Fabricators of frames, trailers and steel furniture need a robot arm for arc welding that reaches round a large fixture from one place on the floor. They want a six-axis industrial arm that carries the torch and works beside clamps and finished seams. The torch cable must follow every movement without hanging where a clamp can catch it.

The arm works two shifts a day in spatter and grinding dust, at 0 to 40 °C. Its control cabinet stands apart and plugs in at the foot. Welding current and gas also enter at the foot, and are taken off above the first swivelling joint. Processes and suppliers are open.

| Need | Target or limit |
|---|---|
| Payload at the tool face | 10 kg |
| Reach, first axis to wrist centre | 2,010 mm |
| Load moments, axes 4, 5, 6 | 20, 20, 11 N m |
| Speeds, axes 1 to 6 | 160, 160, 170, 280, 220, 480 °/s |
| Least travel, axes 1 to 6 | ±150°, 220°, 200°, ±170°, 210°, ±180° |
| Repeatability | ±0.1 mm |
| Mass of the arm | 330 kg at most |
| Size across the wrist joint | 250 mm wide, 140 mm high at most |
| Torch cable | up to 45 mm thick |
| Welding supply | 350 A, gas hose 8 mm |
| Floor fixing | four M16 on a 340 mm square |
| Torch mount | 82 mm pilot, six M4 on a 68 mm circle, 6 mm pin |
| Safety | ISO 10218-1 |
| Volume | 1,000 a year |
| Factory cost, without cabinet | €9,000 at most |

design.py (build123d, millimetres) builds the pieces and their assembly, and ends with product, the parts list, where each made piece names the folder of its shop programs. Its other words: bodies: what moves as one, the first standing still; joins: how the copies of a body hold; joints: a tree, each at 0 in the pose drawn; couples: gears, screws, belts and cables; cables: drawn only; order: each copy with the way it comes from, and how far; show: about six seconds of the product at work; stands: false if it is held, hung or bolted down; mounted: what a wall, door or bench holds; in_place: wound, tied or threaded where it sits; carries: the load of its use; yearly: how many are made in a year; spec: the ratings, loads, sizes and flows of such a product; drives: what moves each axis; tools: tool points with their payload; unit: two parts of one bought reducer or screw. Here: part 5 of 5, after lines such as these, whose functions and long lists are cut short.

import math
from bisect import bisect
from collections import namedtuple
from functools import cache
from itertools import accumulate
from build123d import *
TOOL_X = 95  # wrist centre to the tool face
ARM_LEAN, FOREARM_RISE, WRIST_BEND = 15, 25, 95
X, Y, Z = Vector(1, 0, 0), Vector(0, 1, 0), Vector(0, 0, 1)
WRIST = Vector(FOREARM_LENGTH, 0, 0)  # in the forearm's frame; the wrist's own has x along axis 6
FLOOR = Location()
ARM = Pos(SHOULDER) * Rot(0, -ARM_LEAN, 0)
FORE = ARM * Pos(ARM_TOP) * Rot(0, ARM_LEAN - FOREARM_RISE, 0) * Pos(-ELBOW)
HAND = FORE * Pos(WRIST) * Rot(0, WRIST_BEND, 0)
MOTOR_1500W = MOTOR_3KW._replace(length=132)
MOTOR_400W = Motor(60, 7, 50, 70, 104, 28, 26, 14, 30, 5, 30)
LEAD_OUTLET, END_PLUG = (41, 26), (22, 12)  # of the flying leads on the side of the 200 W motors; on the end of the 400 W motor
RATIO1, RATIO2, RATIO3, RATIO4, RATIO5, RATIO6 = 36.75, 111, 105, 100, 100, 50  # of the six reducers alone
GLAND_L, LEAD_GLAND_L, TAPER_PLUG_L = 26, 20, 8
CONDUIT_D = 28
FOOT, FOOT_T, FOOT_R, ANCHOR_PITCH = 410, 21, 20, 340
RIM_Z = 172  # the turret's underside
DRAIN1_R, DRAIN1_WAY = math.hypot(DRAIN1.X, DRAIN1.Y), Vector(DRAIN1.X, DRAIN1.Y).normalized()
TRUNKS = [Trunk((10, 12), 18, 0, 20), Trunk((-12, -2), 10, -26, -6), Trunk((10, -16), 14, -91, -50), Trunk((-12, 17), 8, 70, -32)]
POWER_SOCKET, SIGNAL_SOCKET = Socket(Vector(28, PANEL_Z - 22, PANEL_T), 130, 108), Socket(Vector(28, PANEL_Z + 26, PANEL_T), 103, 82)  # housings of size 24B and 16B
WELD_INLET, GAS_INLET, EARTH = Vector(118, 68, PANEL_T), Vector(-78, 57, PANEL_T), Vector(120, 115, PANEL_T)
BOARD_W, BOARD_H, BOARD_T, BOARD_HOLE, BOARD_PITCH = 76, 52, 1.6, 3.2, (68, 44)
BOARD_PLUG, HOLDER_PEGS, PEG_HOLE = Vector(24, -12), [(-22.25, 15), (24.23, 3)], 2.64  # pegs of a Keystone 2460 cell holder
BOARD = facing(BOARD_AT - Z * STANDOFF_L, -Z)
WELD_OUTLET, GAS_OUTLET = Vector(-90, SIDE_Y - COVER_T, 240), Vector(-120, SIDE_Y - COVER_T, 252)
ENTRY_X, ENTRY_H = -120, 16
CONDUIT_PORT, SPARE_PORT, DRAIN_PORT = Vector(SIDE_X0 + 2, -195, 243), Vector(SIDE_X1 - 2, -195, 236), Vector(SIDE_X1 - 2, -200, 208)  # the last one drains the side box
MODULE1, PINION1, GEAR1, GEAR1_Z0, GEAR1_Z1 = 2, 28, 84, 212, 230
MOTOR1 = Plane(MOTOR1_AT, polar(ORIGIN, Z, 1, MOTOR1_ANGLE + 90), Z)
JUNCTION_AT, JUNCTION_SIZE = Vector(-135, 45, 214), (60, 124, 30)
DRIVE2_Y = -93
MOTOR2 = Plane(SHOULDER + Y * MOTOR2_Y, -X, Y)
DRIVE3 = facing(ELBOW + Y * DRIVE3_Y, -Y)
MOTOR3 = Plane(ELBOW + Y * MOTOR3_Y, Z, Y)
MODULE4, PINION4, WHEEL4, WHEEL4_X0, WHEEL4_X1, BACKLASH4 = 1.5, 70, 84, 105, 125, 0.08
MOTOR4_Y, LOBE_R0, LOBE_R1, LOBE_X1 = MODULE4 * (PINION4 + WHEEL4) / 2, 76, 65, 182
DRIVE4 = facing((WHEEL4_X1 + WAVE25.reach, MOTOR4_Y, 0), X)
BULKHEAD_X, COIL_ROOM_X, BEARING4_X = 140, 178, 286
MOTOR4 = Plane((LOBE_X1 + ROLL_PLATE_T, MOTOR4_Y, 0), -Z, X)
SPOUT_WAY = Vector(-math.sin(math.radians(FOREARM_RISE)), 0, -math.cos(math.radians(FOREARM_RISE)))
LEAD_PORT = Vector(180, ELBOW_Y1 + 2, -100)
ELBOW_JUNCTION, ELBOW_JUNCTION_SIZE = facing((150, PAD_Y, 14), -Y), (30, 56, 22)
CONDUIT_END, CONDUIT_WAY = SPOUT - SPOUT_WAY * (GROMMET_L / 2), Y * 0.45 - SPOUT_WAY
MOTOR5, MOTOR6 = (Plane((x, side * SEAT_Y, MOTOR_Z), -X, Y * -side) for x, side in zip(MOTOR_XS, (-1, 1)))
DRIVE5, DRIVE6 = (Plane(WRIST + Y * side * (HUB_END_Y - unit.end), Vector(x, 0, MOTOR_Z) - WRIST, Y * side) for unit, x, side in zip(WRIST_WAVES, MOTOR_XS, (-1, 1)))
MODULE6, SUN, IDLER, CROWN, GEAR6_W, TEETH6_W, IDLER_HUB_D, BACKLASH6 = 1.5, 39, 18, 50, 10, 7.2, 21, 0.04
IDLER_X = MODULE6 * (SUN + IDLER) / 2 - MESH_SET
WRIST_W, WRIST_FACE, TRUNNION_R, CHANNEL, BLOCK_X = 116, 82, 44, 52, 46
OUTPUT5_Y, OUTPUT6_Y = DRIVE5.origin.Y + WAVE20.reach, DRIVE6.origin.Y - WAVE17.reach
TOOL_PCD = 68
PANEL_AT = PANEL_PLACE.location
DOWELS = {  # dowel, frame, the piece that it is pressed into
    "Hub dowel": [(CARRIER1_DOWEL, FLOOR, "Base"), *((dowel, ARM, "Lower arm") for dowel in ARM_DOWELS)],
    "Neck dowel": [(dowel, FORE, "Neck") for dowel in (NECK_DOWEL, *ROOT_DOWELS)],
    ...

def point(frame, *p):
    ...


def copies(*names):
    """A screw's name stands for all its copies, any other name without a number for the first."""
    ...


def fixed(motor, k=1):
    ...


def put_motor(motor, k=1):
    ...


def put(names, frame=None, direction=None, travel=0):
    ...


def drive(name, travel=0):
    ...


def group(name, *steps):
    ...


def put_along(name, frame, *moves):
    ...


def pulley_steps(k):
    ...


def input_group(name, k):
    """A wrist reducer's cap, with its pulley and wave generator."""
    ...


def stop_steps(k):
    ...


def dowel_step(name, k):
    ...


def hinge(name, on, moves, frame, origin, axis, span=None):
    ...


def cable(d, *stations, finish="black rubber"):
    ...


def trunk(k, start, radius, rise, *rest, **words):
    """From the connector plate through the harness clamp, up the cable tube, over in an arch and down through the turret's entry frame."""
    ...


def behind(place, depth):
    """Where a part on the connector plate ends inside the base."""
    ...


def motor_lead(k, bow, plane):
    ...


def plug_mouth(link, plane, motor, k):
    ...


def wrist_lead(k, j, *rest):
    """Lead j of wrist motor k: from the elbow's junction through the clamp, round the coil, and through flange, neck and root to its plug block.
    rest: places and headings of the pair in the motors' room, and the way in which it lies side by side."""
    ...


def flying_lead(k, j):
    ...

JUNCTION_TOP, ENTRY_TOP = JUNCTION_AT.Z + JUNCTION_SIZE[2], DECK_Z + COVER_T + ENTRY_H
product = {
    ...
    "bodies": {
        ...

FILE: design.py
        "roll pinion": copies("Roll pinion", "Pinion disc", "Roll reducer output", "Roll pinion screw"),
        "forearm": copies("Forearm", "Neck", "Liner", "Drive tube", "Roll wheel", "Roll flange", "Large bearing inner ring-2", "Roll bearing inner ring", "Tube dowel-1", "Tube dowel-2", "Roll wheel screw", "Roll flange screw",
                          "Neck plate-1", "Neck plate-2", "Right cover", "Left cover", *fixed("Wrist", 1), *fixed("Wrist", 2), "Wrist motor plate-1", "Wrist motor plate-2", "Bend belt", "Twist belt",
                          "Bend reducer case", "Twist reducer case", "Bend cap", "Twist cap", "Input bearing inner ring-1", "Input bearing inner ring-2", "Access plug", "Neck screw", "Right neck plate screw",
                          "Left neck plate screw", "Root screw", "Bend case screw", "Twist case screw", "Bend motor screw", "Twist motor screw", "Bend plate screw", "Twist plate screw", "Right cover screw", "Left cover screw",
                          "Neck dowel-1", "Neck dowel-2", "Neck dowel-3", "Lead grip", "Wrist junction-1", "Wrist junction-2", "Bend junction screw", "Twist junction screw"),
        "bend rotor": copies("Wrist motor rotor-1", "Bend pulley", "Set screw-1"),
        "bend input": copies("Bend reducer input", "Input pulley-1", "Input bearing outer ring-1", "Input key-1", "Input washer-1", "Bend input screw"),
        "twist rotor": copies("Wrist motor rotor-2", "Twist pulley", "Set screw-2"),
        "twist input": copies("Twist reducer input", "Input pulley-2", "Input bearing outer ring-2", "Input key-2", "Input washer-2", "Twist input screw"),
        "wrist": copies("Wrist housing", "Bend reducer output", "Wrist bearing outer ring", "Wrist O-ring", "Wrist seal", "Idler pin", "Flange bearing outer ring", "Retainer", "Wrist screw", "Retainer screw",
                        "Pin lock screw", "Taper plug-1", "Taper plug-2"),
        "spur gear": copies("Spur gear", "Twist reducer output", "Wrist bearing inner ring", "Spur gear screw"),
        "idler": copies("Idler", "Needle bearing cup", "Needle bearing needles"),
        "flange": copies("Tool flange", "Crown wheel", "Shim", "Flange bearing inner ring", "Crown screw", "Wrist dowel"),
    },
    "joins": [[*copies(a, b), "press"] for a, b in (
        ("Large bearing inner ring-1", "Centre gear"), ("Tube seal", "Turret"), ("Large bearing inner ring-2", "Drive tube"), ("Wrist bearing outer ring", "Wrist housing"),
        ("Roll seal", "Gear cover"),
        ("Striker-1", "Turret"), ("Striker-2", "Lower arm"), ("Tube bush-1", "Cable tube"), ("Tube bush-2", "Cable tube"), ("Lead grip", "Drive tube"),
        *((f"{name}-{k}", piece) for name, pins in DOWELS.items() for k, (*_, piece) in enumerate(pins, 1)),
        *(pair for k, link in enumerate(("Base", "Turret", "Turret", "Elbow housing", "Elbow housing"), 1) for pair in ((f"Stop pin-{k}", link), (f"Stop pad-{k}", f"Stop pin-{k}"))),
        ("Wrist seal", "Wrist housing"), ("Needle bearing cup", "Idler"), *((f"Standoff-{k}", "Battery hatch") for k in (1, 2, 3, 4)))]
    + [[*copies(a, b), "glue"] for a, b in (("Wrist bearing inner ring", "Spur gear"), ("Large bearing outer ring-1", "Turret"), ("Large bearing outer ring-2", "Elbow housing"),
                                            ("Input bearing inner ring-1", "Bend cap"), ("Input bearing inner ring-2", "Twist cap"),
                                            ("Input bearing outer ring-1", "Input pulley-1"), ("Input bearing outer ring-2", "Input pulley-2"))],
    "joints": [
        hinge("swivel", "base", "turret", FLOOR, Z * RIM_Z, Z, [-165, 165]),
        hinge("shoulder", "turret", "lower arm", ARM, Y * DRIVE2_Y, Y, [ARM_LEAN - 100, ARM_LEAN + 155]),
        hinge("elbow", "lower arm", "elbow", FORE, DRIVE3.origin, Y, [FOREARM_RISE - ARM_LEAN - 150, FOREARM_RISE - ARM_LEAN + 75]),
        hinge("roll", "elbow", "forearm", FORE, X * BEARING4_X, X, [-190, 190]),
        hinge("bend", "forearm", "wrist", FORE, WRIST, Y, [-105 - WRIST_BEND, 130 - WRIST_BEND]),
        hinge("twist", "wrist", "flange", HAND, X * WRIST_FACE, X, [-210, 210]),
        hinge("centre gear", "turret", "centre gear", FLOOR, Z * GEAR1_Z0, Z),
        hinge("swivel rotor", "turret", "swivel rotor", FLOOR, MOTOR1.origin, Z),
        hinge("shoulder rotor", "turret", "shoulder rotor", FLOOR, MOTOR2.origin, Y),
        hinge("elbow rotor", "elbow", "elbow rotor", FORE, MOTOR3.origin, Y),
        hinge("roll pinion", "elbow", "roll pinion", FORE, DRIVE4.origin, X),
        hinge("roll rotor", "elbow", "roll rotor", FORE, MOTOR4.origin, X),
        hinge("bend input", "forearm", "bend input", FORE, DRIVE5.origin, Y),
        hinge("bend rotor", "forearm", "bend rotor", FORE, MOTOR5.origin, Y),
        hinge("idler", "wrist", "idler", HAND, Vector(IDLER_X, OUTPUT6_Y, 0), Y),
        hinge("spur gear", "wrist", "spur gear", HAND, Y * OUTPUT6_Y, Y),  # it runs in the wrist's bearing, and in that of reducer 6 on the forearm
        hinge("twist input", "forearm", "twist input", FORE, DRIVE6.origin, Y),
        hinge("twist rotor", "forearm", "twist rotor", FORE, MOTOR6.origin, Y),
    ],
    "couples": [
        {"follows": "centre gear", "drive": "swivel", "ratio": -RATIO1, "between": copies("Centre gear", "Swivel reducer carrier"), "unit": True},
        {"follows": "swivel rotor", "drive": "centre gear", "ratio": -GEAR1 / PINION1, "between": copies("Pinion", "Centre gear")},
        {"follows": "shoulder rotor", "drive": "shoulder", "ratio": RATIO2, "between": copies("Shoulder input gear", "Shoulder reducer output"), "unit": True},
        {"follows": "elbow rotor", "drive": "elbow", "ratio": -RATIO3, "between": copies("Elbow input gear", "Elbow reducer output"), "unit": True},
        {"follows": "roll pinion", "drive": "roll", "ratio": -WHEEL4 / PINION4, "between": copies("Roll pinion", "Roll wheel")},
        {"follows": "roll rotor", "drive": "roll pinion", "ratio": -RATIO4, "between": copies("Roll reducer input", "Roll reducer output"), "unit": True},
        {"follows": "bend input", "drive": "bend", "ratio": -RATIO5, "between": copies("Bend reducer input", "Bend reducer output"), "unit": True},
        {"follows": "bend rotor", "drive": "bend input", "between": ["Bend pulley-1", "Input pulley-1"], "belt": "Bend belt-1"},
        {"follows": "idler", "drive": "twist", "ratio": -CROWN / IDLER, "between": copies("Idler", "Crown wheel")},
        {"follows": "spur gear", "drive": "idler", "ratio": -IDLER / SUN, "between": copies("Spur gear", "Idler")},
        # The input follows the spur gear's turn against the forearm, so it also turns with axis 5
        {"follows": "twist input", "drive": "spur gear", "ratio": -RATIO6, "between": copies("Twist reducer input", "Twist reducer output"), "unit": True},
        {"follows": "twist rotor", "drive": "twist input", "between": ["Twist pulley-1", "Input pulley-2"], "belt": "Twist belt-1"},
    ],
    "drives": [
        {"joint": "swivel", "by": ["Main motor stator-1", "Main motor rotor-1"], "rated": 980, "peak": 2450, "speed": 160, "brake": True},
        {"joint": "shoulder", "by": ["Main motor stator-2", "Main motor rotor-2"], "rated": 1078, "peak": 2695, "speed": 160, "brake": True},
        {"joint": "elbow", "by": copies("Elbow motor stator", "Elbow motor rotor"), "rated": 412, "peak": 1029, "speed": 170, "brake": True},
        # Axis 4 is geared 120 to 1: its reducer gives 104 N m there and 245 at its peak, and takes 5600 rpm at full speed.
        {"joint": "roll", "by": copies("Roll motor stator", "Roll motor rotor"), "rated": 80, "peak": 240, "speed": 280, "brake": True},
        # Axis 5 carries its own 20 N m, 8.6 from the spur gear of axis 6 and 1.6 of the wrist's weight: 30.2 of 40. It is geared 113 to 1, and axis 6 54.5 to 1.
        {"joint": "bend", "by": ["Wrist motor stator-1", "Wrist motor rotor-1"], "rated": 40, "peak": 82, "speed": 220, "brake": True},
        {"joint": "twist", "by": ["Wrist motor stator-2", "Wrist motor rotor-2"], "rated": 21, "peak": 48, "speed": 480, "brake": True, "with": "bend"},
    ],
    "tools": [{"on": "Tool flange-1", "at": point(HAND, X * TOOL_X), "payload_kg": 10}],
    # Supply: six servo drives, the brake relays and the two-channel stop circuit are in the cabinet; a stop cuts the drives and drops the brakes.
    # Motors: 3 x 220 V; 15 A (45 A peak) on axes 1 and 2, 9 A (27 A) on axis 3, 2.8 A (8.4 A) on axis 4, 1.6 A (4.8 A) on axes 5 and 6; power socket, power trunk, turret junction.
    # Power socket: the 70 A contacts take axes 1 and 2, the 40 A ones axis 3, and 33 of the 10 A ones axes 4 to 6, the brakes and the PTCs. Cores: 2.5, 1.5 and 0.5 mm2.
    # Brakes: 24 V from the relays, 0.9 A each on axes 1 to 3, 0.3 A on axes 4 to 6; in the motors' power leads.
    # Encoders: 5 V, 0.15 A each, from the drives; harness socket, signal trunk, turret junction.
    # Back-up: 3.6 V, 0.6 mA from the battery board, about 4,000 hours without mains; its capacitor bridges 7 minutes without a cell.
    # Axes 1 and 2: power and encoder leads from the turret junction. Axes 3 to 6: through the conduit to the elbow junction; from there two leads to motor 3, a 9 mm hybrid lead to motor 4,
    # and two 6 mm leads to the plug block of each wrist motor: one with three phases and earth of 0.5 mm2 and brake and PTC of 0.14, one with three screened pairs of 0.14 for encoder and battery.
    # The four trunks are torsion lines for 360 degrees a metre, in spatter-proof jackets; axis 1 twists them by 245 to 280 degrees a metre, over the 590 to 680 mm between their clamps.
    # Earth: the screw on the connector plate, and a core in each power lead. Welding current (350 A) and gas: from the connector plate to the turret's side cover.
    # The conduit has 900 mm free between its gland and the arm's lower clamp, which are 715 apart at most, and 430 between the upper clamp and the holder in the spout.
    "cables": [
        trunk(0, behind(POWER_SOCKET.at, 14), 56, 6, ("turret", (ENTRY_X, TRUNKS[0].turret_y, JUNCTION_TOP), -Z)),
        trunk(1, behind(SIGNAL_SOCKET.at, 14), 40, 2, ("turret", (ENTRY_X, TRUNKS[1].turret_y, JUNCTION_TOP), -Z)),
        trunk(2, behind(WELD_INLET, 16), 48, 6, ("turret", (-96, -96, 234), (0.7, -1, 0)), ("turret", (-78, -148, 238), -Y), ("turret", WELD_OUTLET + Y * 16, -Y)),
        trunk(3, behind(GAS_INLET, 16), 34, 9, ("turret", (-136, -66, 250), (-0.3, -1, 0)), ("turret", (-122, -135, 256), (0.1, -1, 0)), ("turret", GAS_OUTLET + Y * 16, -Y), finish="blue plastic"),
        cable(3, ("base", point(PANEL_AT * BOARD.location, BOARD_PLUG + Z * BOARD_T), X), ("base", (-234, 95, 90), (0, 1, -0.2)), ("base", (-232, 140, 110), Z), ("base", (-226, 105, 132), -Y),
              ("base", (-232, 30, 120), (0, -1, -0.1)), ("base", behind(SIGNAL_SOCKET.at - X * 25, 14), -X)),
        motor_lead(0, ((-110, 110, 366), (0.3, 1, 0.7)), MOTOR1), motor_lead(1, ((-120, 122, 390), (0.2, 0.35, 1)), MOTOR1),
        motor_lead(2, ((-50, 46, 462), (1, 0.1, 0.9)), MOTOR2), motor_lead(3, ((-60, 75, 462), (1, 0.25, 1)), MOTOR2),
        cable(16, ("turret", (-150, JUNCTION_AT.Y - JUNCTION_SIZE[1] / 2, 230), -Y), ("turret", (-100, -141, 236), (0, -1, 0.1)), ("turret", CONDUIT_PORT - X * 6, -X), ("turret", CONDUIT_PORT - X * GLAND_L, -X)),
        cable(CONDUIT_D, ("turret", CONDUIT_PORT - X * GLAND_L, -X), ("turret", (-276, -182, 275), (-0.7, 0.4, 0.55)), ("turret", (-308, -127, 336), (0.05, 0.7, 0.75)),
              ("turret", (-211, -94, 470), (0.8, -0.4, 0.5)), ("lower arm", (-88, -271, 137), (1, -0.45, 0.35)),
              ("lower arm", (0, -267, 262), Z), ("lower arm", (0, -262, 400), (0, 0.05, 1)), ("lower arm", (0, -234, 535), (0, 0.15, 1)), ("lower arm", (-24, -214, 690), (-0.1, 0, 1)),
              ("lower arm", (18, -204, 822), (0.7, 0.4, 1)), ("elbow", CONDUIT_END, CONDUIT_WAY)),
        cable(14, ("elbow", CONDUIT_END, CONDUIT_WAY), ("elbow", (122, -117, -50), (0.7, 0.3, 1)), ("elbow", ELBOW_JUNCTION.origin + Vector(-6, -13, -ELBOW_JUNCTION_SIZE[1] / 2), (0.3, 0.5, 1))),
        cable(8, ("elbow", (165, -96, -8), X), ("elbow", (194, -78, -22), (0.3, 1, -0.7)), ("elbow", (185, -42, -53), (-0.1, 0.8, -1)), ("elbow", LEAD_PORT + Vector(-4, -10, -3), Y), ("elbow", LEAD_PORT + Vector(-4, LEAD_GLAND_L, -3), Y),
              ("elbow", (125, 95, -100), (-1, -0.1, 0.1)), ("elbow", (45, 72, -68), (-1, 0, 0.2)), plug_mouth("elbow", MOTOR3, MOTOR_1500W, 0)),
        cable(6, ("elbow", (165, -96, 2), X), ("elbow", (202, -81, -24), (0.2, 1, -0.7)), ("elbow", (196, -43, -54), (0, 1, -1)), ("elbow", LEAD_PORT + Vector(3.5, -10, -5), Y), ("elbow", LEAD_PORT + Vector(3.5, LEAD_GLAND_L, -5), Y),
              ("elbow", (96, 103, -160), (-1, 0.35, -0.15)), ("elbow", (32, 111, -93), (-1, 0, 0.3)), plug_mouth("elbow", MOTOR3, MOTOR_1500W, 1)),

        cable(9, ("elbow", (165, -96, 12), X), ("elbow", (200, -77, -8), (0.3, 1, -0.8)), ("elbow", (193, -41, -41), (-0.1, 0.8, -1)), ("elbow", LEAD_PORT + Vector(2, -10, 4), Y), ("elbow", LEAD_PORT + Vector(2, LEAD_GLAND_L, 4), Y),
              ("elbow", (208, 84, -86), (1, 0.7, 0.3)), ("elbow", (298, MOTOR4_Y - 2, -58), (1, 0.1, 0.25)), ("elbow", MOTOR4.from_local_coords((END_PLUG[0], 0, MOTOR_400W.length + MOTOR_400W.cap + 6)), Z)),
        *(wrist_lead(0, j, ((557, -22, 53), (0.45, -1, 0.2), (-1, -0.5, 0.6)), ((585, -39, 74), (1, 0.1, 0.4), (-0.4, 0, 1)), ((621, -59, 75), (0.3, -1, -0.3), (0.5, -0.1, 0.9))) for j in (0, 1)),
        *(wrist_lead(1, j, ((553, 17, 64), (0.4, 0.8, 0.7), (0.6, -0.7, 0.6)), ((548, 54, 78), (0, 1, -0.1), Z)) for j in (0, 1)),
        *(flying_lead(k, j) for k in (0, 1) for j in (0, 1)),
    ],
    # The wrist's belts are endless: each is looped over its pulleys with the motor slid in, not wound; the motor is then drawn back with a spring gauge and its plate screwed tight
    # Screws are class 12.9 where they hold in iron or steel and bear on it, 10.9 on the roll reducer's case, in the drive tube and in the wrist's hub, and 8.8 elsewhere, all set with medium threadlocker; the joint faces of the gear rooms have liquid gasket.
    # The large bearings are warmed to 80 C and set on their journals. The wrist's leads are coiled on the drive tube before it goes in; the other cables are laid before the covers go on.
    # The pin of axis 6 is set through the cheek once both wrist reducers are tight and the bearing's compound has cured; then the shim is chosen.
    "order": [
        put("Base"), *stop_steps(1), dowel_step("Hub dowel", 1), put("Outlet plug", FLOOR, DRAIN1_WAY, 30), put("Drain O-ring-2", FLOOR, Z, 70),
        group("swivel reducer", put("Swivel reducer case, Swivel reducer carrier, Centre gear"), put("Swivel O-ring", FLOOR, Z, 70), put("Large bearing outer ring-1, Large bearing inner ring-1", FLOOR, Z, 20)),
        group("turret", put("Turret"), put("Tube seal", FLOOR, -Z, 100), put("@swivel reducer", FLOOR, -Z, 90), drive("Swivel case screw"),
              put("Striker-1", FLOOR, -Z, 50)),
        put("@turret", FLOOR, Z, 80), drive("Carrier screw", 140),
        group("cable tube", put("Cable tube"), put("Tube O-ring", FLOOR, Z, 160)), put("@cable tube", FLOOR, -Z, 290), drive("Tube screw", 110),
        put("Tube bush-1", FLOOR, -Z, 110), put("Tube bush-2", FLOOR, Z, 400),
        group("shoulder reducer", put("Shoulder reducer case, Shoulder reducer output"), put("Shoulder O-ring", FLOOR, Y, 30)),
        put("@shoulder reducer", FLOOR, -Y, 90), drive("Shoulder case screw", 90),
        group("shoulder motor", put_motor("Main", 2), put("Motor O-ring-2", FLOOR, -Y, 70), put("Shoulder input gear", FLOOR, -Y, 60), drive("Shoulder gear screw")),
        put("@shoulder motor", FLOOR, Y, 120), drive("Shoulder motor screw", 200), put("Grease plug-3", FLOOR, Y, 200), *stop_steps(2), *stop_steps(3), put("Drain O-ring", FLOOR, -Y, 30),
        group("swivel motor", put_motor("Main", 1), put("Motor O-ring-1", FLOOR, -Z, 70), put("Pinion", FLOOR, -Z, 60), put("End washer", FLOOR, -Z, 20), drive("Pinion screw")),
        put("@swivel motor", FLOOR, Z, 450), drive("Swivel motor screw", 400), put("Grease plug-1, Grease plug-2", FLOOR, Z, 400),
        group("lower arm", put("Lower arm"), put_along("Conduit clamp-1", ARM, (0, 14, -25), (0, 14, -55), (0, -100, 0)), drive("Lower clamp screw"),
              put_along("Conduit clamp-2", ARM, (0, 50, 100), (0, -100, 0)), drive("Upper clamp screw"),
              put("Striker-2", ARM, Y, 50), dowel_step("Hub dowel", 2), dowel_step("Hub dowel", 3)),
        put("@lower arm", ARM, -Y, 120), drive("Shoulder hub screw", 100), put("Grease plug-4", ARM, -Y, 40),
        group("elbow reducer", put("Elbow reducer case, Elbow reducer output"), put("Elbow O-ring", FORE, Y, 30)),
        group("elbow motor", put_motor("Elbow"), put("Motor O-ring-3", FORE, -Y, 70), put("Elbow input gear", FORE, -Y, 60), drive("Elbow gear screw")),
        group("roll motor", put_motor("Roll"), put("Roll motor plate", FORE, -X, 45), drive("Roll motor screw", 150), put("Roll reducer input", FORE, -X, 30), put("Hub set screw", FORE, Y, 15)),
        group("drive tube", put("Drive tube"), dowel_step("Tube dowel", 1), dowel_step("Tube dowel", 2), put("Lead grip", FORE, X, 30), put("Roll bearing outer ring, Roll bearing inner ring", FORE, X, 25),
              put("Roll flange", FORE, X, 20), drive("Roll flange screw")),
        group("gear cover", put("Gear cover"), put("Roll seal", FORE, X, 15)),
        group("elbow", put("Elbow housing"), put("@elbow reducer", FORE, -Y, 60), drive("Elbow case screw"), put("@elbow motor", FORE, Y, 150), drive("Elbow motor screw", 200), put("Grease plug-5, Grease plug-6", FORE, Y, 200),
              *stop_steps(4), *stop_steps(5), put("Roll reducer case, Roll reducer output", FORE, -X, 90), drive("Roll case screw", 90),
              put("@drive tube", FORE, X, 200), put("Bearing ring", FORE, X, 30), drive("Bearing ring screw"), put("Large bearing outer ring-2, Large bearing inner ring-2", FORE, -X, 60),
              put("Roll wheel", FORE, -X, 40), drive("Roll wheel screw"), put("Roll pinion", FORE, -X, 40), put("Pinion disc", FORE, -X, 30), drive("Roll pinion screw"),
              dowel_step("Cover dowel", 1), dowel_step("Cover dowel", 2), put("@gear cover", FORE, -X, 30), drive("Gear cover screw"), put("Grease plug-8, Grease plug-9", FORE, -X, 20),
              put_along("@roll motor", FORE, (35, 0, 0), (0, 120, 0)), drive("Roll plate screw", 160), put("Lead gland", FORE, Y, 40), put("Lead clamp", FORE, -Y, 30), drive("Lead clamp screw"),
              put("Elbow junction", FORE, -Y, 30), drive("Elbow junction screw", 40)),
        put("Drain O-ring-3", ARM, Y, 30), put("@elbow", FORE, Y, 100), drive("Elbow hub screw", 80), put("Grease plug-7", ARM, -Y, 60),
        group("neck", put("Neck"), *(dowel_step("Neck dowel", k) for k in (1, 2, 3))),
        put("@neck", FORE, X, 30), drive("Neck screw", 200), put("Liner", FORE, X, 190), put("Forearm", FORE, X, 30), drive("Root screw", 600),
        group("idler", put("Idler"), put("Needle bearing cup, Needle bearing needles", HAND, Y, 25)),
        group("flange", put("Tool flange"), dowel_step("Wrist dowel", 1), put("Flange bearing outer ring, Flange bearing inner ring", HAND, -X, 25), put("Shim", HAND, -X, 10), put("Crown wheel", HAND, -X, 20), drive("Crown screw")),
        group("wrist", put("Wrist housing"), put("Wrist bearing outer ring, Wrist bearing inner ring", HAND, Y, 45), put("@idler", HAND, X, 70), put("Idler pin", HAND, Y, 40),
              put("Wrist seal", HAND, X, 45), put("Wrist O-ring", HAND, Y, 20), put("Taper plug-1, Taper plug-2", HAND, Z, 30)),
        put("@wrist", HAND, X, 150), input_group("Bend", 1), input_group("Twist", 2),
        put("Bend reducer case, Bend reducer output", FORE, -Y, 60), put("@bend input", FORE, -Y, 40), drive("Bend case screw", 40), drive("Wrist screw", 160),
        group("twist reducer", put("Twist reducer case, Twist reducer output"), put("Spur gear", HAND, -Y, 20), drive("Spur gear screw")),
        put("@twist reducer", FORE, Y, 70), put("@twist input", FORE, Y, 40), drive("Twist case screw", 40), put("Pin lock screw", HAND, Z, 60), put("Access plug", FORE, Y, 25),
        put("@flange", HAND, X, 45), put("Retainer", HAND, X, 25), drive("Retainer screw"),
        group("bend motor", put_motor("Wrist", 1), put("Wrist motor plate-1", FORE, -Y, 45), drive("Bend motor screw", 120), *pulley_steps(1)),
        put("@bend motor", FORE, -Y, 140), drive("Bend plate screw", 40),
        group("twist motor", put_motor("Wrist", 2), put("Wrist motor plate-2", FORE, Y, 45), drive("Twist motor screw", 120), *pulley_steps(2)),
        put("@twist motor", FORE, Y, 140), drive("Twist plate screw", 40), {"put": ["Bend belt-1", "Twist belt-1"], "in_place": "wound"},
        put("Wrist junction-1", FORE, -Y, 40), drive("Bend junction screw", 40), put("Wrist junction-2", FORE, Y, 40), drive("Twist junction screw", 40),
        put("Turret junction", FLOOR, Z, 400), drive("Turret junction screw", 400), put("Conduit gland", FLOOR, -X, 40), put("Blanking plug, Drain plug", FLOOR, X, 40),
        group("connector plate", put("Connector plate"), put("Clamp post-1, Clamp post-2", PANEL_AT, -Z, 20), put("Power socket, Harness socket, Welding socket-1, Gas coupling-1, Earth washer", PANEL_AT, Z, 50), drive("Socket screw", 45), drive("Earth screw"),
              put("Welding socket nut-1, Gas coupling nut-1", PANEL_AT, -Z, 30), put("Harness clamp", PANEL_AT, -Z, 20), drive("Harness clamp screw")),
        put("@connector plate", FLOOR, -X, 120), drive("Panel screw"),
        group("battery hatch", put("Battery hatch"), put("Standoff-1, Standoff-2, Standoff-3, Standoff-4", PANEL_AT, Z, 20), put("Battery board", PANEL_AT, -Z, 30), drive("Board screw")),
        put("@battery hatch", FLOOR, -X, 70), drive("Hatch screw"),
        group("side cover", put("Side cover"), put("Welding socket-2, Gas coupling-2", FLOOR, -Y, 30), put("Welding socket nut-2, Gas coupling nut-2", FLOOR, Y, 30)),
        put("@side cover", FLOOR, -Y, 40), drive("Side cover screw"), put("Top cover", FLOOR, Z, 40), drive("Top cover screw"), put("Entry frame", FLOOR, Z, 40), drive("Entry frame screw"),
        put("Eye bolt-1, Eye bolt-2", FLOOR, Z, 40),
        group("cable cover", put("Cable cover"), put("Conduit grommet", FORE, SPOUT_WAY, 25), drive("Spout screw")), put("@cable cover", FORE, -Y, 100), drive("Cable cover screw", 80),
        put("Neck plate-1", FORE, -Y, 40), drive("Right neck plate screw"), put("Neck plate-2", FORE, Y, 40), drive("Left neck plate screw"),
        put("Right cover", FORE, -Y, 40), drive("Right cover screw", 40), put("Left cover", FORE, Y, 40), drive("Left cover screw", 40),
    ],
    "show": [
        {"move": {"swivel": -40, "shoulder": 50, "elbow": 15, "roll": 35, "bend": -45, "twist": -120}, "seconds": 1.5},
        {"move": {"swivel": 40, "shoulder": 55, "elbow": 5, "roll": -35, "bend": -45, "twist": 120}, "seconds": 2.5, "steady": True},
        {"move": {"swivel": 20, "shoulder": 25, "elbow": -20, "roll": -90, "bend": -120, "twist": 0}, "seconds": 1},
        {"move": {"swivel": 0, "shoulder": 0, "elbow": 0, "roll": 0, "bend": 0, "twist": 0}, "seconds": 1.2},
    ],
    "stands": False,
    "mounted": ["Base-1"],
    "carries": [{"on": ["Tool flange-1"], "newtons": 100}],
    "spec": {"grams": 285000, "mates": [["Base-1", f"holes {ANCHOR_PITCH}"], ["Tool flange-1", f"PCD {TOOL_PCD}"]], "loads": [{"joint": "roll", "newton_metres": 20}, {"joint": "bend", "newton_metres": 20}, {"joint": "twist", "newton_metres": 11}]},
}
